A chain of hobby shops wants a first-person-view racing quadcopter for club racers. They own packs, radios and video goggles, and hit gates and the ground most weekends. The craft is sold built and tested, without a pack. It must travel ready to fly in the club's carrying case. A pilot must be able to change a propeller at the trackside with one hand tool, and to set the camera's tilt between heats.

Pilots' radios work at 2.4 GHz. Their goggles receive analogue video at 5.8 GHz with right-hand circular antennas, and the clubs allow 200 mW. Spare propellers come with a 5 mm bore and are held by an M5 nut.

The maker is a small workshop for model aircraft. It holds no carbon-fibre sheet, and its moulds fill no broad wall thinner than 1 mm.

| Need | Target or limit |
|---|---|
| Motor to motor, across the diagonal | 190 mm |
| Propellers | five-inch |
| Carrying case, inside, pack removed | 300 × 300 × 140 mm |
| Mass without pack | at most 360 g |
| Pack | four cells, 14.8 V, up to 185 g, XT60 plug |
| Electrical power, peak | 1,480 W |
| Thrust, peak | 8 N a rotor |
| Camera tilt | 15 to 40 degrees up |
| Action camera carried on top | up to 120 g |
| Knock on the end of an arm, up or down | 50 N without breaking |
| Air temperature | 0 to 40 °C |
| Volume | 2,000 a year |

# The design

Heights count from the top of the main plate.

**1. What a race asks of the structure**
- Heaviest craft: 360 + 185 + 120 = 665 g, or 6.5 N. Four rotors at 8 N give 32 N, nearly five times that.
- Hardest pull on the pack: without the action camera, on a 320 g budget, the craft weighs 505 g. The pack's share of the thrust is 32 × 185/505 = 12 N.
- Current: 1,480 W at 14.8 V is 100 A, so 25 A a motor.

**2. A square X, because the propellers nearly touch**
A 190 mm diagonal puts neighbouring motors 134.4 mm apart. Propellers 127 mm across leave 7.4 mm between tips. A stretched X on the same diagonal shortens one pair of sides and uses up that gap. The discs sweep a 261 mm square.

**3. One plate for all four arms**
The X plate is 5 mm phenolic laminate. Its arms are 14 mm wide at the waist, enough to carry a speed controller in its 13.2 mm sleeve.
- Full thrust: 8 N × 53 mm on a section about 15 × 5 mm gives about 7 MPa.
- Knock: 50 N at the tip, on a 76 mm lever, gives about 65 MPa in that section, less its bevels. This laminate bears about 100 MPa, which a 4 mm plate would use up.
- Separate arms could be changed singly, but a 3.2 mm screw hole in a 14 mm arm raises the stress there by 30%.
- Aluminium of this outline, about 90 cm², adds some 55 g at 5 mm and 11 g even at 3 mm, and there is no mass to spare.
- The heads of the flight controller's screws sink 1 mm into the plate's underside, and those of the motor screws 0.5 mm, on 0.5 mm washers. Without the sinks an M3 × 8 motor screw would keep only 2.5 mm of thread, and an M3 × 10 would reach the windings. The flight controller's M3 × 16 screws would not fill their nuts. The plate is wider at the sinks, and the knock gives at most about 50 MPa there, where a standoff hole lies beside a sink. That is an average: the edge of a hole in a bent plate sees about twice as much.
- The fifth millimetre adds 11 g (90 cm² × 1 mm, less 1 cm³ of sinks, × 1.4 g/cm³), but the knock demands it.

**4. The camera looks over the blades; the antenna leans**
The blades turn up to about 30 mm above the plate. A camera at that height would look through them, since the front discs leave only 7.4 mm between them. So the camera pivots at 35.6 mm, between two 2 mm laminate walls set 30 mm apart. The walls' hollow rear edge passes the blade tips by 3.1 mm.

Two M2.5 screws clamp the walls against the camera case. Half a turn frees the camera and backs a screw out by only 0.22 mm, so the nylon patch on its thread stays in the insert. Thread locker would have to be renewed at each setting. A pin in an arc slot stops the tilt at 10 degrees; the lens ring meets the front cross spacer at 48.

An upright antenna on this mount would stand 165 mm over the ground. Leaned back to 30 degrees above the horizontal, it stands 126 mm.

The action camera sits in the notch on top of the walls. Loose, it could fall on someone, so a strap 10 mm wide and 1 mm thick goes round it and through the walls' windows. The strap passes 0.4 mm over the tilting camera at its lowest setting.

**5. Direct drive at 2,400 rpm a volt**
Ideal power for 8 N through a 127 mm disc is 8 N × 16 m/s = 130 W. A small propeller takes about twice that: 260 W, or 0.10 N m at 25,000 rpm. The motor gives 4 mN m an ampere, so 0.10 N m at 25 A. Unloaded it would turn at 35,500 rpm. A winding of 1,800 rpm a volt stops at 26,600 unloaded and could not hold 25,000 under load.

The stator is 20 mm across and 10 mm high. Fourteen magnets run 0.2 mm outside it in a steel ring with a 1.2 mm wall. The ring hangs from an open aluminium bell, which lets cooling air through.

**6. A rotor that slides in by hand**
- The shaft's journal is 3.99 mm in two 4 × 9 × 4 bearings, so no press force passes the balls.
- Thrust pulls up on an M2 screw and washer, through the lower bearing, into a shoulder of the motor base. End float is 0.1 mm.
- The propeller is held by friction: 0.10 N m at a 4 mm radius and a coefficient of 0.2 needs 125 N, which the M5 lock nut supplies.

**7. Propellers that the mould can fill**
They are polycarbonate, one mould for each hand. Sections stay at 1 mm or more up to the last millimetre, where they taper to 0.3. This costs some efficiency. At 27,000 rpm a 1.35 g blade centred at 32 mm pulls 350 N. I estimate 30 MPa at its root, of the 60 at which polycarbonate yields; a spin test in repeated bursts must confirm that it lasts.

**8. A hundred amperes, and the heat**
- The power board follows the plate out to four lobes, so supply wires bridge only 10.5 mm between lobe pad and controller pad. A 0.2 mm PET film lies under it.
- Battery leads are 12 AWG, motor supplies 18 AWG and phase wires 20 AWG.
- Each speed controller lies on its arm, in the wash of its propeller. I estimate 4.5 W lost at 25 A and up to 15 K/W, or 68 K over the air.
- The flight controller stands 6 mm above the power board. A ten-way harness joins them.
- The camera's wires loop inside the pod, so that tilting does not pull them, and leave through a grommet in its floor.

**9. The pack hangs below**
The pod fills the top, so the pack straps on underneath. The strap runs through a 17 × 2 mm channel in an aluminium mount. Below that lie a 2 mm guard and a 3 mm rubber pad, which stands 1.35 mm proud of the screw heads. Four M3 × 16 screws hold mount and guard, pass the plate and the power board, and enter the pod's standoffs.

**Making 2,000 a year**
- Five kinds of laminate plate: routed, with reliefs for a 1 mm cutter at the pod's inside corners. The X plate's sinks are routed from below.
- Battery mount: milled from 3 mm sheet, tumbled and anodised.
- Standoffs and cross spacers: turned and tapped.
- Motor base and bell: turned, then milled, in 7075. Flux ring: turned from steel tube.
- Shaft: turned, hardened and ground.
- Propellers, camera case and cover, antenna cap: injection moulded.
- Boards: etched, placed and reflowed.
- Film, tapes and pad: die cut.
- Bought: stators, magnets, bearings, lens, sensor board, radio units, antenna element, plugs and screws.

**Putting it together**
1. Lay film and power board on the plate; add spacers, flight controller and plugs.
2. Screw on mount, guard and standoffs; stick on the pad.
3. Build each motor, balance its rotor, and wire it to its controller on the bench.
4. Screw on the motors, tape down the controllers, and solder supplies and battery lead.
5. Fit the pod floor and radio units, then the right wall, spacers, antenna plate and camera.
6. Push on the left wall and screw it fast.
7. Fit antenna and both straps, test, and fit the propellers last.

**Against the brief**

| Target | Verdict |
|---|---|
| 190 mm, five-inch propellers | met |
| Case | met: 261 × 261 × 126 mm |
| 360 g | missed: 320 g is the budget, but an estimate piece by piece comes to about 370 g, with 11 g for the plate's fifth millimetre and 2 g for the action camera's strap; the fuse and the pack's shield add more, so over 10 g must come off other pieces, and the craft is then to be weighed; which pieces can spare it has to be worked out, first the 34 steel M3 screws, which weigh 26 g |
| Pack and plug | plug met: XT60; the mount bears the 12 N, which on its 44 mm span bends the 24 × 1 mm web at 33 MPa at most, of some 240; the strap's grip is to be tested |
| 1,480 W | to be tested: the plug bears 60 A without end and 100 A only for seconds |
| 8 N a rotor | to be tested on a thrust stand |
| Tilt | range met: 10 to 48 degrees; setting it between heats takes half a turn of two screws and no thread locker; the grip of their nylon patches is to be tested |
| Action camera | load met: about 6 N on four 6 × 2 mm ears at the pod floor's corners, near the standoffs, bends them at about 2 MPa, of 100; a strap is supplied; its hold in the notch is to be tested |
| 50 N knock | not shown: about 65 MPa in the arm, of the 100 or so that the laminate bears, but about 100 at the edge of a standoff hole; that peak has to be worked out, and the plate widened there if it stands |
| 0 to 40 °C | not met yet: about 108 °C at a controller in the wash, and its PVC sleeve bears about 105; a polyolefin one, good for 125, must replace it and be tested |
| Propeller change | met: one 8 mm spanner; spares fit the 5 mm shaft and its M5 nut |
| Radio and video | met: 2.4 GHz receiver; 5.8 GHz at 200 mW, right-hand circular antenna; range to be tested |
| 2,000 a year | open: the processes suit it, but it means 8,000 motors and 112,000 glued magnets, whose hours have to be worked out |

Weak spots; the three that can start a fire hold up the release:
- A broken arm means a new plate and a full strip-down; the shops must be asked whether that will do.
- The pack hangs lowest and takes every hard landing, and a crushed cell can burn. It needs a shield underneath.
- Taking 8 GPa for the laminate, an arm bends about 0.5 mm at full thrust. Its effect on the gyroscope needs a flight test.
- A speed controller held at 25 A in still air burns out, and can start a fire when a crash blocks its propeller. So it shuts off once its motor has stood still under throttle for 0.25 s, and starts again only after the pilot has disarmed. In that time 4.5 W leave about 1 J in it, which warms it by a degree or two. But a blocked motor can draw far more than 25 A: at 100 A the loss is 16 times as great, and warms the controller by some 25 degrees. A test with a blocked propeller must confirm before release that it bears this; a limit on its temperature could trip in flight and drop the craft.
- There is no fuse. The flight controller limits the current, and pulling the plug isolates the craft. In a short that limit does nothing, so the red battery lead must get a fuse; one that bears the 100 A peak has to be found.
- The wall screws that enter nuts in the pod floor take only 0.25 N m, or the laminate crushes.

Open points, not yet in the model that follows:
- These hold up its release: the weight to be saved, the fuse, the pack's shield, the controllers' new sleeves and the stress at the standoff holes.

design.py (build123d, millimetres) builds the pieces and their assembly, and ends with product, the parts list, where each made piece names the folder of its shop programs. Its other words: bodies: what moves as one, the first standing still; joins: how the copies of a body hold; joints: a tree, each at 0 in the pose drawn; holds_by: the pair that keeps a setting, or hand, or load; stops: copies that meet at the end of a range; cables: drawn only; order: each copy with the way it comes from, and how far; show: about six seconds of the product at work; in_place: wound, tied or threaded where it sits; yearly: how many are made in a year; spec: the ratings, loads, sizes and flows of such a product; drives: what moves each axis; tools: tool points with their payload; balances: it walks, flies, swims or balances. Part 1 of 2:

FILE: design.py
"""Five-inch FPV racing quadcopter on a 190 mm one-piece X plate. The nose points to -x."""

from math import cos, degrees, radians, sin, sqrt, tan

from build123d import *


# Heights count from the top of the X plate, which lies DECK over the floor.
DECK = 14.5

# X plate. Arm sizes run along and across an arm.
DIAGONAL = 190
ARM = DIAGONAL / 2
PLATE_T, BEVEL = 5, 0.6
SINK, SINK_W = 1, 7.2  # takes the heads of stack and motor screws, and the motor washers, into the underside
WAIST, WAIST_END, WAIST_R = 7, 68, 120
SHOULDER, SHOULDER_R = (95.5, 14.8), 14
POINT, POINT_R = 129, 6.5
SIDE_R, END_R = 39, 43  # the arcs between the arms: left and right, nose and tail
TIP_HOLE, TIP_HOLE_D = 111, 7
SHAFT_HOLE_D = 7
MOTOR_PITCH, MOTOR_PITCH_MAX = 16, 19  # M3 motor foot, 16 x 16; the slots also take 16 x 19
M3_CLEAR = 3.2
M3_WASHER_D, M3_WASHER_T = 7, 0.5  # bridges the slot under each motor screw, and keeps its tip 1 under the coils
STACK_PITCH = 30.5  # M3 flight stack, 30.5 x 30.5
POST_X, POST_Y = 22, 10.5
ARM_ANGLES = (45, 135, 315, 225)  # rotors 1 to 4: rear right, front right, rear left, front left
HANDS = (-1, 1, 1, -1)  # 1 turns anticlockwise, seen from above
BLADE_ANGLES = (118, 10, 53, 40)

# Supply: a four-cell pack, and the peak current of one motor
VOLTS, PEAK_AMPS = 14.8, 25

# Battery mount, guard, pad and strap. The four standoff screws hold guard and mount; the pad stands 1.35 proud of their heads.
MOUNT_T, MOUNT_W, MOUNT_EAR_R = 3, 24, 3.5
MOUNT_RECESS, RECESS_FROM = 4, 1.5  # both ends draw in between their ears
STRAP_W, STRAP_T = 16, 1.5
CHANNEL_W, CHANNEL_DEPTH, CHANNEL_MOUTH = 17, 2, 1.5
MOUNT_WINDOW, MOUNT_WINDOW_X = (6, 13), 14.5
GUARD_T = 2
GRIP_T, GRIP_L = 3, 36
GUARD_Z = -PLATE_T - MOUNT_T
GRIP_Z = GUARD_Z - GUARD_T

# Power board and flight controller
FILM_T = 0.2
POWER_T, LOBE_END, LOBE_R, BOARD_INSET = 1, 38.5, 1.5, 0.2
POWER_TOP = FILM_T + POWER_T
CAN_AT = 29.3
LOBE_PAD_AT, LOBE_PAD_PITCH = 35.8, 4.1
BATTERY_PAD_X, BATTERY_PAD_Y = 21.4, 3.6
CAMERA_PAD_X, PAD_PITCH = -24.5, 2.6
BUZZER_AT, SIGNAL_PADS = (7.2, -19.6), (8.5, -12.2)
# JST SH sockets, 1 mm pitch: the middle of each footprint. The mouth lies SOCKET_MOUTH before it, the wires SOCKET_H off the board.
HARNESS_LOW, HARNESS_HIGH = (-3, -8.5), (-5, -14.7)
SIDE_SOCKETS, NOSE_SOCKET, TAIL_SOCKET = ((-3.3, -14.7), (6.7, -14.7)), (-14.7, 0), (14.7, 0)
SOCKET_MOUTH, SOCKET_H = 2.6, 1.5
HARNESS_SLACK, HARNESS_RISE = 3, 0.6  # the loop stands out this far, over the capacitors, so that its upper plug can be drawn
SH_GRIP, SH_NOSE = (2.6, 1.4), (1.2, 1.3)  # JST SH plug: height and length, outside and inside its socket
STACK_SPACER_D, STACK_SPACER_L = 6, 6
FC_SIZE, FC_T = 36, 1.6
FC_Z = POWER_TOP + STACK_SPACER_L

# Speed controllers
ESC_AT, ESC_L, ESC_W, ESC_T = 57, 26, 13, 1.2
ESC_UNDER, ESC_OVER, SLEEVE_T, SLEEVE_L, SLEEVE_GRIP = 1.2, 1.6, 0.2, 27, 0.1
ESC_PAD_X, ESC_PAD_PITCH = 10.7, 4.1
ESC_TAPE = (20, 10, 0.5)
ESC_Z = ESC_TAPE[2] + SLEEVE_T + ESC_UNDER
PHASE_WIRE_D = 1.5
LOOM_AT, LOOM_Z, LOOM_SLOPE, LOOM_L, LOOM_T = 78, 1.9, 17, 5.5, 0.25  # the sleeve that gathers the three phase wires

# Motor base
FOOT_D, RIM_D, RIM_UNDER, BASE_T = 22.6, 24.6, 2.6, 4
LEG_W, LEG_TIP_W, LEG_KNEE, LEG_END = 5.8, 2.4, 9.3, 13.5
LEG_ROOT, VENT_R, VENT_CORNER = 5.9, 10.3, 1.1
STOP_D, TUBE_D, TUBE_BORE = 12.4, 11, 7.5
BEARING_ID, BEARING_OD, BEARING_W, BEARING_RING_D = 4, 9, 4, 5.6  # 684 ball bearing
BALL_D, BALL_CIRCLE, RACE_PLAY = 1.3, 6.2, 0.03
BEARING_PRESS, END_FLOAT = 0.01, 0.1  # an N7 seat; the float keeps the shaft screw from loading the balls
JOURNAL_D = BEARING_ID - 0.01  # ground to 4 g6: the rotor slides into both bearings, and out again, by hand
LOWER_BEARING_Z, TUBE_TOP = 0.5, 16.6
UPPER_BEARING_Z, SHAFT_END = TUBE_TOP - BEARING_W, LOWER_BEARING_Z - END_FLOAT

# Stator and magnets
STATOR_D, STATOR_H, STATOR_Z = 20, 10, 5.6
TEETH, TOOTH_W, YOKE_R, SHOE_R, SLOT_MOUTH = 12, 2, 6.6, 9.3, 1.2
COIL_W, COIL_OVER, COIL_FROM, COIL_TO = 3.3, 1.1, 6.7, 9.1
POLES, MAGNET_T, MAGNET_ARC, AIR_GAP = 14, 1.08, 21, 0.2
BOND = 0.02  # glue line, a side
COMB_H, COMB_PLAY = 1.5, 0.4  # the bell's teeth between the magnets: height, and degrees of play in a notch

# Rotor
MOTOR_D, RING_Z, RING_H = 25, 4.6, 12
RING_BORE = STATOR_D + 2 * (AIR_GAP + MAGNET_T + BOND)  # leaves a wall of 1.2, which carries the magnets' flux below the steel's knee
RING_TOP = RING_Z + RING_H
SPIGOT_Z = STATOR_Z + STATOR_H
COMB_Z, RING_LEAD_IN = SPIGOT_Z - COMB_H, 0.2
BELL_BORE, BELL_EAVE, BELL_CEILING_D, BELL_CEILING = 20.8, 17.5, 10.8, 19.8
BELL_CONE = ((12.5, 17.2), (11.8, 18.1), (4.8, 22.2))
SEAT_Z, LEDGE_Z = 22.5, 17.3
SPOKES, SPOKE_W, BELL_HUB_R, WINDOW_R = 5, 2.4, 4.4, 1.6
SHAFT_SEAT_D, SHAFT_PRESS = 5.5, 0.03
COLLAR_D, COLLAR_NOSE_D, COLLAR_NOSE_H = 7, 5.4, 0.6
PROP_SHAFT_D, PROP_PITCH, THREAD_Z, SHAFT_TOP = 5, 0.8, 27.5, 36.3  # M5 propeller shaft
SHAFT_HOLLOW_D, SHAFT_HOLLOW_DEPTH = 2, 8
RETAINER_D, RETAINER_L, RETAINER_WASHER_T = 2, 5, 0.3
RETAINER_THREAD, RETAINER_DRILL = 6, 8
LEAD_IN = 0.3

# Propeller, 5 x 4.5 inch: the pitch holds from three quarters of the radius out. The reamed bore centres it on the plain shank of the shaft.
HUB_D, HUB_H, HUB_ROUND, HUB_FOOT_D, HUB_FOOT_H = 13.6, 7.5, 1.2, 10.6, 1.6
BLADES, CAMBER = 3, 0.03
BLADE_WALL, TAPER_L, TRAILING_EDGE = 1.05, 1, 0.3
AEROFOIL = ((0, 0), (0.08, 0.52), (0.2, 0.9), (0.33, 1), (0.55, 0.85), (0.78, 0.5), (1, 0))  # place along the chord, and share of the swell over that wall
# Each row: radius, leading edge (across, up), trailing edge (across, up), thickness; at the root also the blend into the hub, laid on all round.
# A blade weighs 1.35 g and pulls 350 N at 27,000 rpm; with 8 N of thrust on the rotor its root sees 30 MPa, of the 60 that it bears.
BLADE_STUB = (2.6, 2.5, 4.8, -2.5, 3.2, 2.5)  # inside the hub
BLADE_ROOT = ((6.3, 4.8, 5, -5.4, 2.8, 2.6, 1.2), (7.2, 4.9, 5.2, -5.5, 2.7, 2.6, 0.55), (8.5, 5.1, 5.5, -5.5, 2.4, 2.6, 0.2), (10.2, 5.5, 5.8, -5.7, 2, 2.5, 0.05))
BLADE = ((12, 5.9, 6.1, -6, 1.6, 2.4), (18, 7.1, 6.7, -7.1, 0.8, 2), (27, 8.1, 6.9, -8.8, 0.7, 1.6), (38, 8, 6.9, -9, 0.8, 1.35),
         (49, 7.2, 6.7, -7.6, 1.5, 1.2), (57, 6, 6.3, -6, 2.8, 1.15), (63.3, 4.4, 5.9, -4.4, 3.7, 1.1))
NUT_Z = SEAT_Z + HUB_H

# Pod
POD_T, POD_INSIDE = 2, 30
POST_D, POST_L, POST_CHAMFER = 5, 14, 0.2
SPACER_THREAD, SPACER_DRILL = 9, 11.5
FLOOR_Z = POWER_TOP + POST_L
FLOOR_TOP, FLOOR_MID = FLOOR_Z + POD_T, FLOOR_Z + POD_T / 2
FLOOR_L, SKIRT, SKIRT_Z = 50, 18.3, 13
TAB_X, TAB_W, PLAY, TAB_LEAD_IN = 9, 6, 0.2, 0.5
RELIEF_R = 0.55  # lets a 1 mm cutter clear an inside corner
NUT_SLOT, NUT_FACE, SCREW_SLOT_W, SCREW_SLOT_END = (5.55, 2.5), 12, 3.05, 8  # an M3 nut is bonded into each pocket
WIRE_SLOT, WIRE_SLOT_X = (11, 3), -19.5
GROMMET_X, GROMMET_RECESS_D = -4.4, 7.5
GROMMET_HOLE, GROMMET_BORE, GROMMET_D, GROMMET_PANEL, GROMMET_LIP = 4, 2.5, 6.5, 1, 1.2
SPACERS = ((-19.7, 54.4), (19.5, 63))
SPARE_HOLE = (8.3, 39.6)
PIVOT, PIVOT_HOLE = (-15.4, 35.6), 2.6
TILT, TILT_MIN, TILT_MAX = 38, 10, 48
PIN_AT, PIN_SLOT_W, PIN_OVERRUN = 4.5, 2.4, 3  # the slot runs on past the highest tilt, where the lens meets the front spacer
PIN_D, PIN_L, PIN_OUT = 2, 6, 1.8  # bonded in a sliding hole, so that it does not strain its lug
MAST, MAST_ANGLE = (21, 54.8), 30
MAST_PLATE_H, MAST_TAB_W, SMA_HOLE = 11, 7, 6.5
MAST_LOBE_R, MAST_LOBE_AT, MAST_LOBE_BLEND = 7, 1.6, 4  # the plate swells below the jack
AERIAL_Y, AERIAL_HOLE = 10.5, 2
# Corners of the side plate and its windows: x, z, radius. The rear edge is hollow, and stays 3 clear of the blade tips.
SIDE_OUTLINE = ((-SKIRT, SKIRT_Z, 2), (SKIRT, SKIRT_Z, 2), (SKIRT, FLOOR_TOP, 0), (24.5, FLOOR_TOP, 0), (22.8, 31, 50), (27.6, 62.8, 2),
                (18.7, 68.2, 3.7), (6.5, 45.8, 1.1), (-22, 61.7, 22), (-33.5, 61.2, 7), (-38, 54.5, 5), (-26.5, 40.3, 40), (-19.2, 26.8, 6),
                (-23.9, 20.3, 3), (-24.5, FLOOR_TOP, 0), (-SKIRT, FLOOR_TOP, 0))
SIDE_WINDOWS = (((-32.6, 56.4, 1.1), (-22.5, 56.2, 1.1), (-22.9, 51, 8), (-24, 45, 1.1)),
                ((-15.5, 54, 4), (1.8, 44.8, 4.5), (-1.8, 34, 5), (-9.6, 34.6, 3), (-11, 40.8, 4), (-16.3, 41, 2), (-21, 47.5, 5)),
                ((14.3, 51.9, 2.5), (21, 51.4, 4.3), (20.2, 30.7, 3.9), (11.2, 30.7, 3.3), (14.7, 40.3, 5), (10.7, 45.4, 1.5)),
                ((-13.6, 21.3, 2.3), (17.2, 21.3, 2.3), (17.2, 26, 2.3), (1.8, 30, 45), (-13.6, 26, 2.3)))
TIE_Z, TIE_X, TIE_LOOP = 45, 22.9, (4.6, 3.3)
TIE_W, TIE_T, TIE_HEAD = 2.5, 1, (5, 3.6, 4.7)
# Strap of the action camera: it passes the windows under the front edge of the notch, 0.4 over the camera at its lowest tilt.
CAMERA_STRAP_W, CAMERA_STRAP_T, CAMERA_STRAP_H = 10, 1, 3.7
CAMERA_STRAP_AT, CAMERA_STRAP_SLOPE = (-6.3, 50.9), 29
CAMERA_WIRE_D = 1.2  # three of them are a tight fit in the grommet

# Camera, about its pivot: z is the line of sight, x is up.
CASE, CASE_FRONT, CASE_BACK, CASE_WALL, DRAFT = 26, 5, -5.5, 1.8, 1
NOSE, NOSE_FRONT, NOSE_WALL = 17, 11.5, 3.5
CASE_FILLET = 0.5
LUG_D, PIN_LUG_D = 7, 5.4
INSERT_D, INSERT_L, INSERT_HOLE = 3.5, 4, 3.4  # the insert's body; its knurl stands 0.4 over the hole and melts its way in
CASE_POST_AT, CASE_POST_D, PILOT_D = 8.9, 4.2, 1.8
SENSOR_BOARD, SENSOR_BOARD_T, SENSOR_BOARD_Z = 22, 1.2, -4.5
COVER_T, COVER_GAP = 1.8, 0.2  # the cover stands off the rim, so that its screws always clamp the board
COVER_Z = CASE_BACK - COVER_GAP
SOCKET, SOCKET_AT = (4, 7.5), -7
LENS_THREAD, LENS_D, LENS_BACK, LENS_HEAD, LENS_FRONT = 12, 14, 5, 19, 26.5  # M12 x 0.5 lens mount
LOCK_RING_D, LOCK_RING_H = 15.5, 3.5

# Antenna, along its axis from the middle of its plate
SMA_D, SMA_PITCH, SMA_AF = 6.35, 0.706, 8  # SMA, 1/4-36
JACK_WASHER_D, JACK_WASHER_T, JACK_FLANGE_T = 10, 0.5, 1.4
JACK_CUBE, JACK_CUBE_H, JACK_CAP_D, JACK_TURN = 6, 5.4, 4.4, 15
JACK_TAIL, JACK_TAIL_D, JACK_BOOT_D = 8, 3, 3.8
JACK_SEAT = -POD_T / 2 - JACK_WASHER_T
JACK_CUBE_Z = JACK_SEAT - JACK_FLANGE_T - JACK_CUBE_H / 2
JACK_END, PLUG_FROM, PLUG_TO, PLUG_NECK_D, PLUG_NECK_L = 9.5, 5.5, 13.3, 7, 1.3
BOOT_D, BOOT_END, COAX_D = 5.8, 36.7, 4.3
CAP_Z, CAP_SEAM = 67, 40
CAP_OUTSIDE = ((3.2, 1.2), (7.4, 8), (11, 16), (12.8, 22.8), (11.3, 26.5), (6, 28), (0, 28.4))
CAP_INSIDE = ((2.22, 2.4), (6.2, 8.7), (9.7, 16.5), (11.4, 22.7), (10.3, 25.4), (5.7, 26.6), (0, 27))
TONGUE_W, TONGUE_H, TONGUE_FROM, TONGUE_TO, TONGUE_PLAY = 0.55, 0.6, 7, 21, 0.15
DISCS = ((10, 9), (19, 18), (20, 22))  # diameter and height in the cap

# Radio units and battery plug
VTX, VTX_X, VTX_TAPE = (27, 19, 5.5), 11, (18, 16, 2)
RECEIVER, RECEIVER_X, RECEIVER_TAPE = (10.5, 21, 2.4), -13.5, (9, 18, 0.5)
XT60, XT60_PITCH, CUP_D, CUP_L = (16, 15.6, 8.1), 7.2, 4.3, 4.5  # XT60 plug
XT60_PANEL, XT60_RIBS, XT60_RIB_W = (7.5, 9.6, 0.3), 3, 0.8  # the grip on both broad faces
LEAD_D, LEAD_BOOT_D, LEAD_BOOT_L, BOOT_GRIP = 3.8, 5.2, 18, 0.2
XT60_AT, XT60_TURN = (101, -10, 10.2), (0, -12, -4)

LOW = (Align.CENTER, Align.CENTER, Align.MIN)
HIGH = (Align.CENTER, Align.CENTER, Align.MAX)
SIGNS = ((1, 1), (-1, 1), (-1, -1), (1, -1))
POSTS = [(sx * POST_X, sy * POST_Y) for sx, sy in SIGNS]
STACK = [(sx * STACK_PITCH / 2, sy * STACK_PITCH / 2) for sx, sy in SIGNS]
CASE_POSTS = [(s * CASE_POST_AT, s * CASE_POST_AT) for s in (1, -1)]


def on_arm(angle, along, across=0):
    """Plan position of a point of the arm that points to this angle."""
    c, s = cos(radians(angle)), sin(radians(angle))
    return along * c - across * s, along * s + across * c


MOTORS = [on_arm(a, ARM) for a in ARM_ANGLES]
FOOT_HOLES = [on_arm(a, MOTOR_PITCH / 2) for a in range(0, 360, 90)]


def rounded(corners):
    """A face from corners (x, y, radius)."""
    points = [Vector(x, y) for x, y, _ in corners]
    if sum(a.cross(b).Z for a, b in zip(points, points[1:] + points[:1])) < 0:
        return rounded(corners[::-1])
    edges, ends = [], []
    for k, (point, (_, _, r)) in enumerate(zip(points, corners)):
        back, on = (points[k - 1] - point).normalized(), (points[(k + 1) % len(points)] - point).normalized()
        half = radians(back.get_angle(on)) / 2
        ends.append((point + back * r / tan(half), point + (back + on).normalized() * r * (1 / sin(half) - 1), point + on * r / tan(half)))
    for k, (start, middle, end) in enumerate(ends):
        edges.append(Edge.make_line(ends[k - 1][2], start))
        if corners[k][2]:
            edges.append(Edge.make_three_point_arc(start, middle, end))
    return Face(Wire(edges))


def section(points):
    """The half section (radius, height) of a round piece, standing in the XZ plane."""
    return Face(Wire.make_polygon([(r, 0, z) for r, z in points]))


def slot(width, height):
    """A slot for a square tab, with a relief at each corner."""
    with BuildSketch() as sketch:
        Rectangle(width, height)
        with GridLocations(width - 2 * RELIEF_R + 0.1, height, 2, 2):
            Circle(RELIEF_R)
    return sketch.sketch


def tabs(width):
    """A pair of tabs that reach through both side plates, with a lead-in at each corner."""
    with BuildSketch() as sketch:
        Rectangle(width, POD_INSIDE + 2 * POD_T)
        chamfer(sketch.vertices(), TAB_LEAD_IN)
    return sketch.sketch


def nut_pocket():
    """The pocket of a captive nut that bears toward +y. The reliefs spare that face and most of the walls that stop the nut from turning."""
    width, height = NUT_SLOT
    with BuildSketch() as sketch:
        Rectangle(width, height)
        for s in (1, -1):
            with Locations((s * width / 2, height / 2 - RELIEF_R + 0.02), (s * (width / 2 - RELIEF_R + 0.05), -height / 2)):
                Circle(RELIEF_R)
    return sketch.sketch


def star(arm_corners, inset=0):
    """The four arms, each with these corners (along, across, radius), joined by the arcs at their roots."""
    corners = []
    for angle, root_r in zip((45, 135, 225, 315), (SIDE_R, END_R, SIDE_R, END_R)):
        corners += [(*on_arm(angle, along, across), r) for along, across, r in arm_corners]
        corners.append((*on_arm(angle, WAIST - inset, WAIST - inset), root_r + inset))
    return rounded(corners)


def plate_outline():
    side = [(WAIST_END, WAIST, WAIST_R), (*SHOULDER, SHOULDER_R)]
    return star([*((a, -b, r) for a, b, r in side), (POINT, 0, POINT_R), *side[::-1]])


def make_x_plate():
    outline = plate_outline()
    with BuildPart() as plate:
        extrude(outline, -PLATE_T)
        chamfer(plate.edges().filter_by(Axis.Z, reverse=True), BEVEL)
        with BuildSketch():
            with Locations(*(on_arm(a, TIP_HOLE) for a in ARM_ANGLES)):
                Circle(TIP_HOLE_D / 2)
            with Locations(*MOTORS):
                Circle(SHAFT_HOLE_D / 2)
                with PolarLocations((MOTOR_PITCH + MOTOR_PITCH_MAX) / 4, 4):
                    SlotCenterToCenter((MOTOR_PITCH_MAX - MOTOR_PITCH) / 2, M3_CLEAR)
            with Locations(*POSTS, *STACK):
                Circle(M3_CLEAR / 2)
        extrude(amount=-PLATE_T, mode=Mode.SUBTRACT)
        with BuildSketch(Plane.XY.offset(-PLATE_T)):
            with Locations(*STACK):
                Circle(SINK_W / 2)
            with Locations(*MOTORS):  # a cross under each motor
                SlotOverall(MOTOR_PITCH_MAX + SINK_W, SINK_W)
                SlotOverall(MOTOR_PITCH_MAX + SINK_W, SINK_W, rotation=90)
        extrude(amount=SINK, mode=Mode.SUBTRACT)
    return plate.part


def power_outline():
    """The middle of the X plate, out to the four lobes."""
    whole = star([(WAIST_END, BOARD_INSET - WAIST, 0), (WAIST_END, WAIST - BOARD_INSET, 0)], BOARD_INSET)
    with BuildSketch() as sketch:
        add(whole)
        Rectangle(2 * LOBE_END, 2 * LOBE_END, rotation=45, mode=Mode.INTERSECT)
        fillet(sketch.vertices(), LOBE_R)
        with Locations(*POSTS, *STACK):
            Circle(M3_CLEAR / 2, mode=Mode.SUBTRACT)
    return sketch.sketch


def make_power_board():
    outline = power_outline()
    with BuildPart() as board:
        extrude(outline, POWER_T)
    return board.part


def make_insulator():
    outline = power_outline()
    with BuildPart() as film:
        extrude(outline, FILM_T)
    return film.part


def make_flight_controller():
    with BuildPart() as board:
        with BuildSketch():
            RectangleRounded(FC_SIZE, FC_SIZE, (FC_SIZE - STACK_PITCH) / 2)
            with Locations(*STACK):
                Circle(M3_CLEAR / 2, mode=Mode.SUBTRACT)
        extrude(amount=FC_T)
    return board.part


def make_speed_controller():
    with BuildPart() as board:
        with BuildSketch():
            RectangleRounded(ESC_L, ESC_W, 0.5)
        extrude(amount=ESC_T)
    return board.part


def make_sleeve():
    """Heat-shrink tube as it lies on the edges of a speed controller and over its parts."""
    def outline(out):
        edge = ESC_W / 2 - SLEEVE_GRIP + out
        half = [(edge - 0.2, -ESC_UNDER - out, 0.3 + out), (edge, -0.1, 0), (edge, ESC_T + 0.1, 0), (edge - 0.2, ESC_T + ESC_OVER + out, 0.4 + out)]
        return Plane.YZ * rounded(half + [(-y, z, r) for y, z, r in half[::-1]])
    outside, inside = outline(SLEEVE_T), outline(0)
    with BuildPart() as sleeve:
        extrude(outside, SLEEVE_L / 2, both=True)
        extrude(inside, SLEEVE_L / 2, both=True, mode=Mode.SUBTRACT)
    return sleeve.part


def make_phase_sleeve():
    with BuildPart() as sleeve:
        with BuildSketch(Plane.YZ):
            SlotCenterToCenter(2 * PHASE_WIRE_D, PHASE_WIRE_D + 2 * LOOM_T)
            SlotCenterToCenter(2 * PHASE_WIRE_D, PHASE_WIRE_D, mode=Mode.SUBTRACT)
        extrude(amount=LOOM_L / 2, both=True)
    return sleeve.part


def make_pad(size):
    with BuildPart() as pad:
        with BuildSketch():
            RectangleRounded(size[0], size[1], 1)
        extrude(amount=size[2])
    return pad.part


def make_controller_tape():
    return make_pad(ESC_TAPE)


def make_transmitter_tape():
    return make_pad(VTX_TAPE)


def make_receiver_tape():
    return make_pad(RECEIVER_TAPE)


def mount_outline():
    """The outline that mount and guard share, with their windows and screw holes."""
    ear_x, ear_y = POST_X + MOUNT_EAR_R, POST_Y + MOUNT_EAR_R
    recess_y = POST_Y - RECESS_FROM
    quarter = [(ear_x - MOUNT_RECESS, recess_y - MOUNT_RECESS, 4), (ear_x, recess_y, MOUNT_EAR_R), (ear_x, ear_y, MOUNT_EAR_R), (POST_X - 1, ear_y, 2), (POST_X - 3.5, MOUNT_W / 2, 3)]
    half = quarter + [(-x, y, r) for x, y, r in quarter[::-1]]
    with BuildSketch() as sketch:
        add(rounded(half + [(-x, -y, r) for x, y, r in half]))
        with GridLocations(2 * MOUNT_WINDOW_X, 0, 2, 1):
            RectangleRounded(*MOUNT_WINDOW, 2.5, mode=Mode.SUBTRACT)
        with Locations(*POSTS):
            Circle(M3_CLEAR / 2, mode=Mode.SUBTRACT)
    return sketch.sketch


def strap_channel():
    """The channel for the strap, chamfered at both mouths."""
    half, edge = CHANNEL_W / 2, MOUNT_W / 2
    quarter = [(half, edge - CHANNEL_MOUTH, 0), (half + 3 * CHANNEL_MOUTH, edge + 2 * CHANNEL_MOUTH, 0), (half + 3 * CHANNEL_MOUTH, edge + 4 * CHANNEL_MOUTH, 0)]
    end = quarter + [(-x, y, r) for x, y, r in quarter[::-1]]
    return rounded(end + [(-x, -y, r) for x, y, r in end])


def make_battery_mount():
    outline, channel = mount_outline(), strap_channel()
    with BuildPart() as mount:
        extrude(outline, -MOUNT_T)
        extrude(channel, -CHANNEL_DEPTH, mode=Mode.SUBTRACT)
    return mount.part


def make_guard_plate():
    outline = mount_outline()
    with BuildPart() as guard:
        extrude(outline, -GUARD_T)
    return guard.part


def make_battery_pad():
    """Rubber that grips the pack, and keeps it off the screw heads at its four corners."""
    with BuildPart() as pad:
        with BuildSketch():
            RectangleRounded(GRIP_L, MOUNT_W, 2)
        extrude(amount=GRIP_T)
    return pad.part


def make_strap():
    """The strap, drawn tight round mount, guard and pad; z = 0 is the floor of the mount's channel."""
    held = MOUNT_T - CHANNEL_DEPTH + GUARD_T + GRIP_T
    with BuildPart() as strap:
        with BuildSketch(Plane.YZ):
            with Locations((0, -held / 2)):
                RectangleRounded(MOUNT_W + 2 * STRAP_T, held + 2 * STRAP_T, STRAP_T)
                Rectangle(MOUNT_W, held, mode=Mode.SUBTRACT)
        extrude(amount=STRAP_W / 2, both=True)
    return strap.part


def make_camera_strap():
    """Drawn tight round the upper edges of both side plates; in use it also goes round the action camera."""
    width = POD_INSIDE + 2 * POD_T
    with BuildPart() as strap:
        with BuildSketch(Plane.YZ):
            RectangleRounded(width + 2 * CAMERA_STRAP_T, CAMERA_STRAP_H + 2 * CAMERA_STRAP_T, CAMERA_STRAP_T)
            Rectangle(width, CAMERA_STRAP_H, mode=Mode.SUBTRACT)
        extrude(amount=CAMERA_STRAP_W / 2, both=True)
    return strap.part


def make_side_plate():
    """Lies flat: y is the height over the X plate."""
    outline, windows = rounded(SIDE_OUTLINE), [rounded(w) for w in SIDE_WINDOWS]
    floor_slot = slot(TAB_W + PLAY, POD_T + PLAY)
    spare = degrees((PIN_SLOT_W - PIN_D) / 2 / PIN_AT)
    with BuildPart() as plate:
        with BuildSketch():
            add(outline)
            add(windows, mode=Mode.SUBTRACT)
            with Locations((-TAB_X, FLOOR_MID), (TAB_X, FLOOR_MID)):
                add(floor_slot, mode=Mode.SUBTRACT)
            with Locations(MAST):
                RectangleRounded(MAST_TAB_W + 2 * RELIEF_R, POD_T + PLAY, RELIEF_R, rotation=MAST_ANGLE - 90, mode=Mode.SUBTRACT)  # epoxy fills the play in the right plate, so that the antenna does not rock
            with Locations(*((s * (SKIRT + 0.7 * RELIEF_R), FLOOR_TOP - 0.7 * RELIEF_R) for s in (1, -1))):
                Circle(RELIEF_R, mode=Mode.SUBTRACT)
            with Locations(*SPACERS, SPARE_HOLE, (0, FLOOR_MID)):
                Circle(M3_CLEAR / 2, mode=Mode.SUBTRACT)
            with Locations(PIVOT):
                Circle(PIVOT_HOLE / 2, mode=Mode.SUBTRACT)
            with BuildLine(mode=Mode.PRIVATE) as track:
                CenterArc(PIVOT, PIN_AT, 270 - TILT_MAX - PIN_OVERRUN + spare, TILT_MAX + PIN_OVERRUN - TILT_MIN - 2 * spare)
            SlotArc(track.line.edge(), PIN_SLOT_W, mode=Mode.SUBTRACT)
        extrude(amount=POD_T)
    return plate.part


def make_pod_floor():
    inner, outer, ear = POD_INSIDE / 2, POD_INSIDE / 2 + POD_T, SKIRT + PLAY
    roots = [(ear, -1), (TAB_X + TAB_W / 2, 1), (TAB_X - TAB_W / 2, -1)]
    pocket, tab = nut_pocket(), tabs(TAB_W)
    with BuildPart() as floor:
        with BuildSketch():
            RectangleRounded(FLOOR_L, 2 * outer, 1.5)
            with GridLocations(0, 2 * outer, 1, 2):
                Rectangle(2 * ear, 2 * POD_T, mode=Mode.SUBTRACT)
            with GridLocations(2 * TAB_X, 0, 2, 1):
                add(tab)
            with Locations(*((sx * (x + way * 0.7 * RELIEF_R), sy * (inner + 0.7 * RELIEF_R)) for x, way in roots for sx, sy in SIGNS)):
                Circle(RELIEF_R, mode=Mode.SUBTRACT)
            with GridLocations(0, inner + SCREW_SLOT_END + POD_T, 1, 2):
                SlotOverall(inner - SCREW_SLOT_END + POD_T + SCREW_SLOT_W / 2, SCREW_SLOT_W, rotation=90, mode=Mode.SUBTRACT)
            with PolarLocations(NUT_FACE - NUT_SLOT[1] / 2, 2, 90):
                add(pocket, rotation=-90, mode=Mode.SUBTRACT)
            with Locations((GROMMET_X, 0)):
                Circle(GROMMET_HOLE / 2, mode=Mode.SUBTRACT)
            with Locations((WIRE_SLOT_X, 0)):
                SlotOverall(*WIRE_SLOT, rotation=90, mode=Mode.SUBTRACT)
            with Locations(*POSTS):
                Circle(M3_CLEAR / 2, mode=Mode.SUBTRACT)
        extrude(amount=POD_T)
        with Locations((GROMMET_X, 0, GROMMET_PANEL)):
            Cylinder(GROMMET_RECESS_D / 2, POD_T, align=LOW, mode=Mode.SUBTRACT)
    return floor.part


def make_antenna_plate():
    tab = tabs(MAST_TAB_W)
    with BuildPart() as plate:
        with BuildSketch(Plane.XY.offset(-POD_T / 2)) as outline:
            Rectangle(MAST_PLATE_H, POD_INSIDE)
            with Locations((MAST_LOBE_AT, 0)):
                Circle(MAST_LOBE_R)
            fillet(outline.vertices().filter_by_position(Axis.Y, -MAST_LOBE_R, MAST_LOBE_R).filter_by_position(Axis.X, 0, MAST_LOBE_R), MAST_LOBE_BLEND)
            add(tab)
            with GridLocations(MAST_TAB_W + 1.4 * RELIEF_R, POD_INSIDE + 1.4 * RELIEF_R, 2, 2):
                Circle(RELIEF_R, mode=Mode.SUBTRACT)
            Circle(SMA_HOLE / 2, mode=Mode.SUBTRACT)
            with GridLocations(0, 2 * AERIAL_Y, 1, 2):
                Circle(AERIAL_HOLE / 2, mode=Mode.SUBTRACT)
        extrude(amount=POD_T)
    return plate.part


def make_standoff():
    with BuildPart() as post:
        Cylinder(POST_D / 2, POST_L, align=LOW)
        chamfer(post.edges().filter_by(GeomType.CIRCLE), POST_CHAMFER)
        Cylinder(3 / 2, POST_L, align=LOW, mode=Mode.SUBTRACT)
    return post.part


def make_cross_spacer():
    with BuildPart() as spacer:
        Cylinder(POST_D / 2, POD_INSIDE, align=LOW)
        chamfer(spacer.edges().filter_by(GeomType.CIRCLE), POST_CHAMFER)
        with Locations(Pos(0, 0, POD_INSIDE), Rot(180, 0, 0)):
            Cylinder(3 / 2, SPACER_THREAD, align=HIGH, mode=Mode.SUBTRACT)
            Cylinder(2.5 / 2, SPACER_DRILL, align=HIGH, mode=Mode.SUBTRACT)
    return spacer.part


def base_pocket():
    """The room between two legs of a motor base, under its rim."""
    side = [(LEG_ROOT, LEG_W / 2, VENT_CORNER), (LEG_KNEE, LEG_W / 2, 0), (LEG_END, LEG_TIP_W / 2, 0)]
    return rounded([*side, (LEG_END, LEG_END, 0), *((y, x, r) for x, y, r in side[::-1])])


def base_vent():
    side = [(LEG_ROOT, LEG_W / 2, VENT_CORNER), (sqrt(VENT_R**2 - LEG_W**2 / 4), LEG_W / 2, VENT_CORNER)]
    return rounded([*side, (0.77 * VENT_R, 0.77 * VENT_R, 6), *((y, x, r) for x, y, r in side[::-1])])


def make_motor_base():
    seat, tube, lead = (BEARING_OD - BEARING_PRESS) / 2, TUBE_D / 2 - BOND, LEAD_IN
    body = section([(seat + lead, 0), (FOOT_D / 2, 0), (RIM_D / 2, RIM_UNDER + 0.4), (RIM_D / 2, BASE_T), (STOP_D / 2, BASE_T), (STOP_D / 2, STATOR_Z),
                    (tube, STATOR_Z), (tube, TUBE_TOP - lead), (tube - lead, TUBE_TOP), (seat + lead, TUBE_TOP), (seat, TUBE_TOP - lead),
                    (seat, UPPER_BEARING_Z), (TUBE_BORE / 2, UPPER_BEARING_Z), (TUBE_BORE / 2, LOWER_BEARING_Z + BEARING_W), (seat, LOWER_BEARING_Z + BEARING_W), (seat, lead)])
    pocket, vent = base_pocket(), base_vent()
    with BuildPart() as base:
        revolve(body, Axis.Z)
        for angle in range(0, 360, 90):
            extrude(Rot(0, 0, angle) * vent, BASE_T, mode=Mode.SUBTRACT)
            extrude(Rot(0, 0, angle) * pocket, RIM_UNDER, mode=Mode.SUBTRACT)
        with Locations(*FOOT_HOLES):
            Cylinder(3 / 2, BASE_T, align=LOW, mode=Mode.SUBTRACT)
    return base.part


def make_stator_core():
    with BuildPart() as core:
        with BuildSketch(Plane.XY.offset(STATOR_Z)):
            Circle(STATOR_D / 2)
            Circle(SHOE_R, mode=Mode.SUBTRACT)
            with PolarLocations(SHOE_R, TEETH, 180 / TEETH):
                Rectangle(3, SLOT_MOUTH, mode=Mode.SUBTRACT)
            with PolarLocations((YOKE_R + SHOE_R) / 2, TEETH):
                Rectangle(SHOE_R - YOKE_R + 0.5, TOOTH_W)
            Circle(YOKE_R)
            Circle(TUBE_D / 2, mode=Mode.SUBTRACT)
        extrude(amount=STATOR_H)
    return core.part


def make_winding():
    with BuildPart() as coil:
        with BuildSketch(Plane.YZ.offset(COIL_FROM)):
            with Locations((0, STATOR_Z + STATOR_H / 2)):
                RectangleRounded(COIL_W, STATOR_H + 2 * COIL_OVER, COIL_OVER)
                Rectangle(TOOTH_W, STATOR_H, mode=Mode.SUBTRACT)
        extrude(amount=COIL_TO - COIL_FROM)
    with BuildPart() as winding:
        with PolarLocations(0, TEETH):
            add(coil.part)
        with BuildSketch(Plane.XY.offset(STATOR_Z - COIL_OVER + 0.1)):  # the wires that link the coils
            Circle(COIL_FROM + 0.8)
            Circle(STOP_D / 2 + 0.2, mode=Mode.SUBTRACT)
        extrude(amount=0.8)
    return winding.part


def bell_window():
    """The opening between two spokes, open to the outside."""
    apex, slope, far = SPOKE_W / 2 / sin(radians(180 / SPOKES)), tan(radians(180 / SPOKES)), MOTOR_D / 2 + 3
    side = [(BELL_HUB_R, (BELL_HUB_R - apex) * slope, WINDOW_R), (far, (far - apex) * slope, 0)]
    return rounded([*side, *((x, -y, r) for x, y, r in side[::-1])])


def magnet_notch():
    """The notch that sets one magnet between two teeth of the bell."""
    half = (MAGNET_ARC + COMB_PLAY) / 2
    return rounded([(*on_arm(s * half, r), 0) for s, r in ((-1, BELL_BORE / 2 - 2), (-1, MOTOR_D / 2 + 2), (1, MOTOR_D / 2 + 2), (1, BELL_BORE / 2 - 2))])


def make_bell():
    bore, spigot, lead = SHAFT_SEAT_D / 2, RING_BORE / 2 - BOND, LEAD_IN
    body = section([(bore, SEAT_Z), (BELL_CONE[-1][0], SEAT_Z), *BELL_CONE[::-1], (MOTOR_D / 2, RING_TOP), (spigot, RING_TOP), (spigot, COMB_Z + 0.2), (spigot - 0.2, COMB_Z),
                    (BELL_BORE / 2, COMB_Z), (BELL_BORE / 2, BELL_EAVE), (BELL_CEILING_D / 2, BELL_CEILING), (bore + lead, BELL_CEILING), (bore, BELL_CEILING + lead)])
    window, notch = bell_window(), magnet_notch()
    with BuildPart() as bell:
        revolve(body, Axis.Z)
        for k in range(SPOKES):
            extrude(Pos(0, 0, LEDGE_Z) * Rot(0, 0, k * 360 / SPOKES) * window, SEAT_Z - LEDGE_Z, mode=Mode.SUBTRACT)
        with BuildSketch(Plane.XY.offset(COMB_Z)):
            with PolarLocations(0, POLES):
                add(notch)
        extrude(amount=COMB_H, mode=Mode.SUBTRACT)
    return bell.part


def make_flux_ring():
    with BuildPart() as ring:
        with BuildSketch(Plane.XY.offset(RING_Z)):
            Circle(MOTOR_D / 2)
            Circle(RING_BORE / 2, mode=Mode.SUBTRACT)
        extrude(amount=RING_H)
        chamfer(ring.faces().sort_by(Axis.Z)[-1].inner_wires()[0].edges(), RING_LEAD_IN)
    return ring.part


def make_magnet():
    inner = STATOR_D / 2 + AIR_GAP
    body = section([(inner, STATOR_Z), (inner + MAGNET_T, STATOR_Z), (inner + MAGNET_T, SPIGOT_Z), (inner, SPIGOT_Z)])
    with BuildPart() as magnet:
        revolve(body, Axis.Z, MAGNET_ARC)
    return magnet.part


def shaft_profile():
    journal, seat, stud = JOURNAL_D / 2, (SHAFT_SEAT_D + SHAFT_PRESS) / 2, PROP_SHAFT_D / 2
    return [(journal - 0.3, SHAFT_END), (journal, SHAFT_END + 0.3), (journal, TUBE_TOP), (COLLAR_NOSE_D / 2, TUBE_TOP), (COLLAR_NOSE_D / 2, TUBE_TOP + COLLAR_NOSE_H),
            (COLLAR_D / 2, TUBE_TOP + 2 * COLLAR_NOSE_H), (COLLAR_D / 2, BELL_CEILING), (seat, BELL_CEILING), (seat, SEAT_Z - 0.5), (stud, SEAT_Z - 0.1),
            (stud, SHAFT_TOP - 0.5), (stud - 0.5, SHAFT_TOP)]


def make_shaft():
    body = section([(0, SHAFT_END), *shaft_profile(), (0, SHAFT_TOP)])
    with BuildPart() as shaft:
        revolve(body, Axis.Z)
        with Locations((0, 0, SHAFT_TOP)):
            Cylinder(SHAFT_HOLLOW_D / 2, SHAFT_HOLLOW_DEPTH, align=HIGH, mode=Mode.SUBTRACT)
        with Locations((0, 0, SHAFT_END)):
            Cylinder(RETAINER_D / 2, RETAINER_THREAD, align=LOW, mode=Mode.SUBTRACT)
            Cylinder(1.6 / 2, RETAINER_DRILL, align=LOW, mode=Mode.SUBTRACT)
    return shaft.part


def blade_line(row, hand, side):
    """Points from the leading to the trailing edge, as seen along the blade: on the back (side 1), the face (-1) or the camber line (0)."""
    x, lead_y, lead_z, trail_y, trail_z, thickness, *blend = row
    lead = Vector(x, hand * (lead_y - BLADE_WALL / 2), lead_z)
    chord = Vector(x, hand * (trail_y + TRAILING_EDGE / 2), trail_z) - lead
    arch = Vector(0, 0, 4 * CAMBER * chord.length)
    body = [(t * (1 - TAPER_L / chord.length), BLADE_WALL + swell * (thickness - BLADE_WALL)) for t, swell in AEROFOIL]
    points = []
    for t, thick in (*body, (1, TRAILING_EDGE)):
        up = (chord + arch * (1 - 2 * t)).cross(Vector(hand, 0, 0)).normalized()
        points.append(lead + chord * t + arch * t * (1 - t) + up * side * (thick / 2 + sum(blend)))
    return points


def wrapped(points):
    """A blade's section lies on a cylinder about the shaft; only those of stub and tip are flat."""
    return [Vector(*on_arm(degrees(p.Y / p.X), p.X), p.Z) if BLADE_STUB[0] < p.X < BLADE[-1][0] else p for p in points]


def along_blade(outline):
    """The solid through the outlines of all rows: the stub, the blended root and the blade."""
    runs = [[outline(row) for row in rows] for rows in ((BLADE_STUB, BLADE_ROOT[0]), (*BLADE_ROOT, BLADE[0]), BLADE)]
    return Solid(Shell([Face(runs[0][0]), *(face for run in runs for face in Shell.make_loft(run).faces()), Face(runs[-1][-1])]))


def aerofoil(row, hand):
    (*back, back_end), (*face, face_end) = (wrapped(blade_line(row, hand, side)) for side in (1, -1))
    over, under = Edge.make_spline(back), Edge.make_spline(face[::-1])
    tail = [Edge.make_line(back[-1], back_end), Edge.make_tangent_arc(back_end, back_end - back[-1], face_end), Edge.make_line(face_end, face[-1])]
    return Wire([over, *tail, under, Edge.make_tangent_arc(face[0], under % 1, back[0])])


def propeller(hand, bored=True):
    lean = (HUB_H - HUB_FOOT_H) * tan(radians(DRAFT))
    hub = section([(0, 0), (HUB_FOOT_D / 2, 0), (HUB_D / 2, HUB_FOOT_H), (HUB_D / 2 - lean, HUB_H), (0, HUB_H)])
    blade = along_blade(lambda row: aerofoil(row, hand))
    with BuildPart() as prop:
        revolve(hub, Axis.Z)
        fillet(prop.edges().group_by(Axis.Z)[-1], HUB_ROUND)
        with PolarLocations(0, BLADES):
            add(blade)
        if bored:
            Cylinder(PROP_SHAFT_D / 2, HUB_H, align=LOW, mode=Mode.SUBTRACT)
    return prop.part


def make_ccw_propeller():
    return propeller(1)


def make_cw_propeller():
    return propeller(-1)


def drafted(size, radius, z0, z1):
    """A square block with round corners that narrows from z0 to z1."""
    lean = abs(z1 - z0) * tan(radians(DRAFT))
    faces = [Pos(0, 0, z) * rounded([(sx * (size / 2 - d), sy * (size / 2 - d), radius - d) for sx, sy in SIGNS]) for z, d in ((z0, 0), (z1, lean))]
    return Solid.make_loft([f.outer_wire() for f in faces], ruled=True)


def case_room():
    """The inside of the camera case, with the two posts that carry the sensor board."""
    room, nose = drafted(CASE - 2 * CASE_WALL, 0.8, CASE_BACK, CASE_FRONT - CASE_WALL), drafted(NOSE - 2 * CASE_WALL, 1.5, CASE_FRONT - CASE_WALL - 1, NOSE_FRONT - NOSE_WALL)
    post_z = SENSOR_BOARD_Z + SENSOR_BOARD_T
    post = drafted(2 * CASE_POST_D, CASE_POST_D / 2, CASE_FRONT, post_z)
    with BuildPart() as inside:
        add([room, nose])
        fillet([e for z in (CASE_FRONT - CASE_WALL, NOSE_FRONT - NOSE_WALL) for e in inside.edges().filter_by_position(Axis.Z, z - 0.01, z + 0.01)], CASE_FILLET)
        with Locations(*((s * (CASE_POST_AT + CASE_POST_D / 2),) * 2 for s in (1, -1))):
            add(post, mode=Mode.SUBTRACT)
        with Locations(*((x, y, post_z) for x, y in CASE_POSTS)):
            Cone(PILOT_D / 2 + 0.03, PILOT_D / 2 - 0.03, CASE_FRONT - CASE_WALL - post_z, align=LOW)
    return inside.part


def camera_case(lens_hole):
    body, nose, room = drafted(CASE, 1.2, CASE_BACK, CASE_FRONT), drafted(NOSE, 1.2, CASE_FRONT - 1, NOSE_FRONT), case_room()
    with BuildPart() as case:
        add([body, nose])
        chamfer(case.faces().sort_by(Axis.Z)[-1].edges(), 0.4)
        chamfer(case.faces().filter_by(Axis.Z).group_by(Axis.Z)[1][0].outer_wire().edges(), 0.4)
        fillet(case.faces().filter_by(Axis.Z).group_by(Axis.Z)[1][0].inner_wires()[0].edges(), CASE_FILLET)
        for side in (Plane.XZ, -Plane.XZ):
            with BuildSketch(side.offset(CASE / 2 - 1)):
                Circle(LUG_D / 2)
                with Locations((-PIN_AT / 2, 0)):
                    SlotCenterToCenter(PIN_AT, PIN_LUG_D)
            extrude(amount=(POD_INSIDE - CASE) / 2 + 1)
        add(room, mode=Mode.SUBTRACT)
        Cylinder(INSERT_HOLE / 2, POD_INSIDE, rotation=(90, 0, 0), mode=Mode.SUBTRACT)
        with Locations((-PIN_AT, 0)):
            Cylinder(PIN_D / 2 + BOND, POD_INSIDE, rotation=(90, 0, 0), mode=Mode.SUBTRACT)
        Cylinder(lens_hole / 2, NOSE_FRONT, align=LOW, mode=Mode.SUBTRACT)
    return case.part


def make_camera_case():
    return camera_case(LENS_THREAD)


def make_camera_cover():
    lid, lip = drafted(CASE, 1.2, COVER_Z, COVER_Z - COVER_T), drafted(CASE - 2 * CASE_WALL - 0.3, 0.8, COVER_Z, SENSOR_BOARD_Z)
    with BuildPart() as cover:
        add(lid)
        chamfer(cover.faces().sort_by(Axis.Z)[0].edges(), 0.6)
        add(lip)
        with BuildSketch(Plane.XY.offset(COVER_Z)):
            RectangleRounded(CASE - 2 * CASE_WALL - 2.7, CASE - 2 * CASE_WALL - 2.7, 0.8)
            with Locations(*CASE_POSTS):
                Circle(CASE_POST_D / 2 + 0.2, mode=Mode.SUBTRACT)
        extrude(amount=SENSOR_BOARD_Z - COVER_Z, mode=Mode.SUBTRACT)
        fillet(cover.faces().filter_by(Axis.Z).group_by(Axis.Z)[1].sort_by(SortBy.AREA)[-1].edges(), CASE_FILLET)
        with BuildSketch(Plane.XY.offset(COVER_Z - COVER_T)):
            with Locations((SOCKET_AT, 0)):
                RectangleRounded(SOCKET[0] + 0.6, SOCKET[1] + 0.6, 0.5)
            with Locations(*CASE_POSTS):
                Circle(2.4 / 2)
        extrude(amount=SENSOR_BOARD_Z - COVER_Z + COVER_T, mode=Mode.SUBTRACT)
    return cover.part


def make_sensor_board():
    with BuildPart() as board:
        with BuildSketch(Plane.XY.offset(SENSOR_BOARD_Z)):
            RectangleRounded(SENSOR_BOARD, SENSOR_BOARD, 0.8)
            with Locations(*CASE_POSTS):
                Circle(2.4 / 2, mode=Mode.SUBTRACT)
        extrude(amount=SENSOR_BOARD_T)
        with Locations((0, 0, SENSOR_BOARD_Z + SENSOR_BOARD_T)):
            Box(11.4, 12, 2.8, align=LOW)  # image sensor
            with Locations((8.5, -1)):
                Box(2, 6, 2, align=LOW)  # crystal
            with Locations((-8.5, 0)):
                Box(2.8, 3.5, 1.9, align=LOW)  # tantalum capacitor
        with Locations((SOCKET_AT, 0, SENSOR_BOARD_Z)):
            Box(*SOCKET, 3.6, align=HIGH)
    return board.part


def make_lens():
    thread, head = LENS_THREAD / 2, LENS_D / 2
    body = section([(0, LENS_BACK), (thread - 0.5, LENS_BACK), (thread, LENS_BACK + 0.5), (thread, LENS_HEAD - 0.5), (head, LENS_HEAD + 0.5), (head, LENS_FRONT - 0.4), (head - 0.4, LENS_FRONT),
                    (5.2, LENS_FRONT), (4.8, LENS_FRONT - 1.5), (0, LENS_FRONT - 1.5)])
    with BuildPart() as lens:
        revolve(body, Axis.Z)
    return lens.part


def make_lens_glass():
    with BuildPart() as glass:
        with BuildSketch(Plane.XZ):
            with BuildLine():
                Polyline((0, LENS_FRONT - 0.1), (0, LENS_FRONT - 1.5), (4.8, LENS_FRONT - 1.5), (4.8, LENS_FRONT - 1.2))
                TangentArc((0, LENS_FRONT - 0.1), (4.8, LENS_FRONT - 1.2), tangent=(1, 0))
            make_face()
        revolve(axis=Axis.Z)
    return glass.part


def make_lock_ring():
    with BuildPart() as ring:
        with BuildSketch(Plane.XY.offset(NOSE_FRONT)):
            Circle(LOCK_RING_D / 2)
            with PolarLocations(LOCK_RING_D / 2 + 0.2, 24):
                Circle(0.55, mode=Mode.SUBTRACT)
            Circle(LENS_THREAD / 2, mode=Mode.SUBTRACT)
        extrude(amount=LOCK_RING_H)
    return ring.part


def cap_face(points, grow=0):
    """The half section inside this curve of the antenna cap, down to its neck."""
    points = [(r + grow * (r > 0), z) for r, z in points]
    curve = Edge.make_spline([(r, 0, z) for r, z in points], [(0.55, 0, 0.85), (-1, 0, 0)])
    return Face(Wire([curve, *Wire.make_polygon([(0, 0, points[-1][1]), (0, 0, 0), (points[0][0], 0, 0), (points[0][0], 0, points[0][1])], close=False).edges()]))


def cap_joint():
    """The tongue on one edge of a cap half, and the rebate for it in the other."""
    def stretch(more):
        return section([(0, TONGUE_FROM - more), (20, TONGUE_FROM - more), (20, TONGUE_TO + more), (0, TONGUE_TO + more)])
    tongue = (cap_face(CAP_INSIDE, 0.05 + TONGUE_W) - cap_face(CAP_INSIDE, 0.05)) & stretch(0)
    rebate = Rot(0, 0, 180) * (cap_face(CAP_INSIDE, 0.05 + TONGUE_W + TONGUE_PLAY) & stretch(TONGUE_PLAY))
    return Solid.extrude(tongue.face(), (0, -TONGUE_H, 0)), Solid.extrude(rebate.face(), (0, TONGUE_H + TONGUE_PLAY, 0))


def make_antenna_cap_half():
    """Two of these close round the element: the tongue of each lies in the rebate of the other."""
    outside, inside = cap_face(CAP_OUTSIDE), cap_face(CAP_INSIDE)
    tongue, rebate = cap_joint()
    with BuildPart() as half:
        revolve(outside, Axis.Z, 180)
        revolve(inside, Axis.Z, 360, mode=Mode.SUBTRACT)
        add(tongue)
        add(rebate, mode=Mode.SUBTRACT)
    return half.part


def make_antenna_stem():
    body = section([(0, PLUG_TO), (BOOT_D / 2, PLUG_TO), (BOOT_D / 2, BOOT_END), (COAX_D / 2, BOOT_END), (COAX_D / 2, CAP_Z + 3), (0, CAP_Z + 3)])
    with BuildPart() as stem:
        revolve(body, Axis.Z)
    return stem.part


def make_antenna_element():
    with BuildPart() as element:
        with Locations((0, 0, CAP_Z + 3)):
            Cylinder(1.8, DISCS[-1][1] - 3, align=LOW)
        for d, z in DISCS:
            with Locations((0, 0, CAP_Z + z)):
                Cylinder(d / 2, 1, align=LOW)
    return element.part

def hexagon(across_flats, z0, z1):
    """A hexagon bar with its corners turned off at both ends."""
    flat, corner = across_flats / 2, across_flats / sqrt(3) + 0.01
    cut = (corner - flat) * tan(radians(30))
    envelope = section([(0, z0), (flat - 0.01, z0), (corner, z0 + cut), (corner, z1 - cut), (flat - 0.01, z1), (0, z1)])
    with BuildPart() as bar:
        with BuildSketch(Plane.XY.offset(z0)):
            RegularPolygon(flat, 6, major_radius=False)
        extrude(amount=z1 - z0)
        revolve(envelope, Axis.Z, mode=Mode.INTERSECT)
    return bar.part


def make_antenna_plug():
    body = hexagon(SMA_AF, PLUG_FROM, PLUG_TO - PLUG_NECK_L)
    with BuildPart() as plug:
        add(body)
        with Locations((0, 0, PLUG_TO)):
            Cylinder(PLUG_NECK_D / 2, PLUG_NECK_L, align=HIGH)
        with Locations((0, 0, PLUG_FROM)):
            Cylinder(SMA_D / 2, JACK_END - PLUG_FROM, align=LOW, mode=Mode.SUBTRACT)
    return plug.part


def make_elbow_jack():
    flange = hexagon(SMA_AF, JACK_SEAT - JACK_FLANGE_T, JACK_SEAT)
    with BuildPart() as jack:
        with Locations((0, 0, JACK_CUBE_Z)):
            Box(JACK_CUBE, JACK_CUBE, JACK_CUBE_H)
            chamfer(jack.edges().filter_by(Axis.Z), 0.3)
            Cylinder(JACK_TAIL_D / 2, JACK_TAIL, rotation=(90, 0, 0), align=LOW)
        with Locations((0, 0, JACK_CUBE_Z - JACK_CUBE_H / 2)):
            Cylinder(JACK_CAP_D / 2, 0.3, align=LOW, mode=Mode.SUBTRACT)  # the cap over the solder joint
        add(flange)
        with Locations((0, 0, JACK_SEAT)):
            Cylinder(SMA_D / 2, JACK_END - JACK_SEAT, align=LOW)
    return jack.part


def make_jack_boot():
    with BuildPart() as boot:
        with BuildSketch(Plane.XZ.offset(JACK_TAIL)):
            with Locations((0, JACK_CUBE_Z)):
                Circle(JACK_BOOT_D / 2)
                Circle(JACK_TAIL_D / 2 - SLEEVE_GRIP, mode=Mode.SUBTRACT)
        extrude(amount=JACK_CUBE / 2 + 0.5 - JACK_TAIL)
    return boot.part


def make_nut(d, across_flats, height):
    body = hexagon(across_flats, 0, height)
    with BuildPart() as nut:
        add(body)
        Cylinder(d / 2, height, align=LOW, mode=Mode.SUBTRACT)
    return nut.part


def make_prop_nut():
    height = SHAFT_TOP - NUT_Z - 0.1
    body = hexagon(8, 0.8, 4)
    round_parts = section([(0, 0), (5.3, 0), (5.3, 0.8), (3.6, 1.6), (3.6, height - 0.6), (3.2, height), (2.9, height), (2.9, height - 0.4), (0, height - 0.4)])  # the crown is rolled over the nylon ring
    with BuildPart() as nut:
        add(body)
        revolve(round_parts, Axis.Z)
        Cylinder(PROP_SHAFT_D / 2, height, align=LOW, mode=Mode.SUBTRACT)
    return nut.part


def make_screw(d, length, head_d, head_h, key):
    """A screw with a domed head and a hexagon socket; a pan head with a cross recess if key is 0."""
    with BuildPart() as screw:
        with BuildSketch(Plane.XZ):
            with BuildLine():
                rim = head_h * (0.15 if key else 0.45)
                Polyline((head_d * 0.25, head_h), (0, head_h), (0, -length), (0.38 * d, -length), (d / 2, 0.12 * d - length), (d / 2, 0), (head_d / 2, 0), (head_d / 2, rim))
                RadiusArc((head_d * 0.25, head_h), (head_d / 2, rim), head_d * 0.55)
            make_face()
        revolve(axis=Axis.Z)
        with BuildSketch(Plane.XY.offset(head_h)):
            if key:
                RegularPolygon(key / 2, 6, major_radius=False)
            else:
                Rectangle(head_d * 0.45, 0.5)
                Rectangle(0.5, head_d * 0.45)
        extrude(amount=-0.65 * head_h, mode=Mode.SUBTRACT)
    return screw.part


def make_m3_screw(length):
    return make_screw(3, length, 5.7, 1.65, 2)


def make_ring(outside, bore, height, align=LOW):
    with BuildPart() as ring:
        Cylinder(outside / 2, height, align=align)
        Cylinder(bore / 2, height, align=align, mode=Mode.SUBTRACT)
    return ring.part


def make_bearing_outer_ring():
    ring = make_ring(BEARING_OD, BEARING_RING_D + 0.2, BEARING_W)
    with BuildPart() as outer:
        add(ring)
        with Locations((0, 0, BEARING_W / 2)):
            Torus(BALL_CIRCLE / 2, BALL_D / 2)
    return outer.part


def make_bearing_inner_ring():
    """The balls run in its groove, and keep it in the outer ring."""
    ring = make_ring(BEARING_RING_D, BEARING_ID, BEARING_W)
    with BuildPart() as inner:
        add(ring)
        with Locations((0, 0, BEARING_W / 2)):
            Torus(BALL_CIRCLE / 2, BALL_D / 2 + RACE_PLAY, mode=Mode.SUBTRACT)
    return inner.part


def make_wrapped_unit(size):
    """A radio board in its shrink sleeve."""
    with BuildPart() as unit:
        Box(*size, align=LOW)
        fillet(unit.edges(), 0.8)
    return unit.part


def make_cable_tie():
    """Drawn closed round the post and an aerial, with its head toward +y."""
    width, depth = TIE_LOOP
    with BuildPart() as tie:
        with BuildSketch():
            RectangleRounded(width + 2 * TIE_T, depth + 2 * TIE_T, TIE_T + 0.1)
            Rectangle(width, depth, mode=Mode.SUBTRACT)
        extrude(amount=TIE_W / 2, both=True)
        with Locations((0, (depth + TIE_HEAD[1]) / 2)):
            Box(*TIE_HEAD)
        with Locations((0, depth / 2 + TIE_T + TIE_HEAD[1] / 2)):
            Box(2 * TIE_T, TIE_HEAD[1], TIE_W + 0.6, mode=Mode.SUBTRACT)  # the slot for the tail
    return tie.part


def make_grommet():
    """The panel lies between z = 0 and its thickness."""
    with BuildPart() as grommet:
        with Locations((0, 0, -GROMMET_LIP), (0, 0, GROMMET_PANEL)):
            Cylinder(GROMMET_D / 2, GROMMET_LIP, align=LOW)
        fillet(grommet.edges().filter_by(GeomType.CIRCLE), 0.4 * GROMMET_LIP)
        Cylinder(GROMMET_HOLE / 2, GROMMET_PANEL, align=LOW)
        Cylinder(GROMMET_BORE / 2, 4 * POD_T, mode=Mode.SUBTRACT)
    return grommet.part


def make_stop_pin():
    with BuildPart() as stop:
        Cylinder(PIN_D / 2, PIN_L, align=LOW)
        chamfer(stop.edges().filter_by(GeomType.CIRCLE), 0.2)
    return stop.part
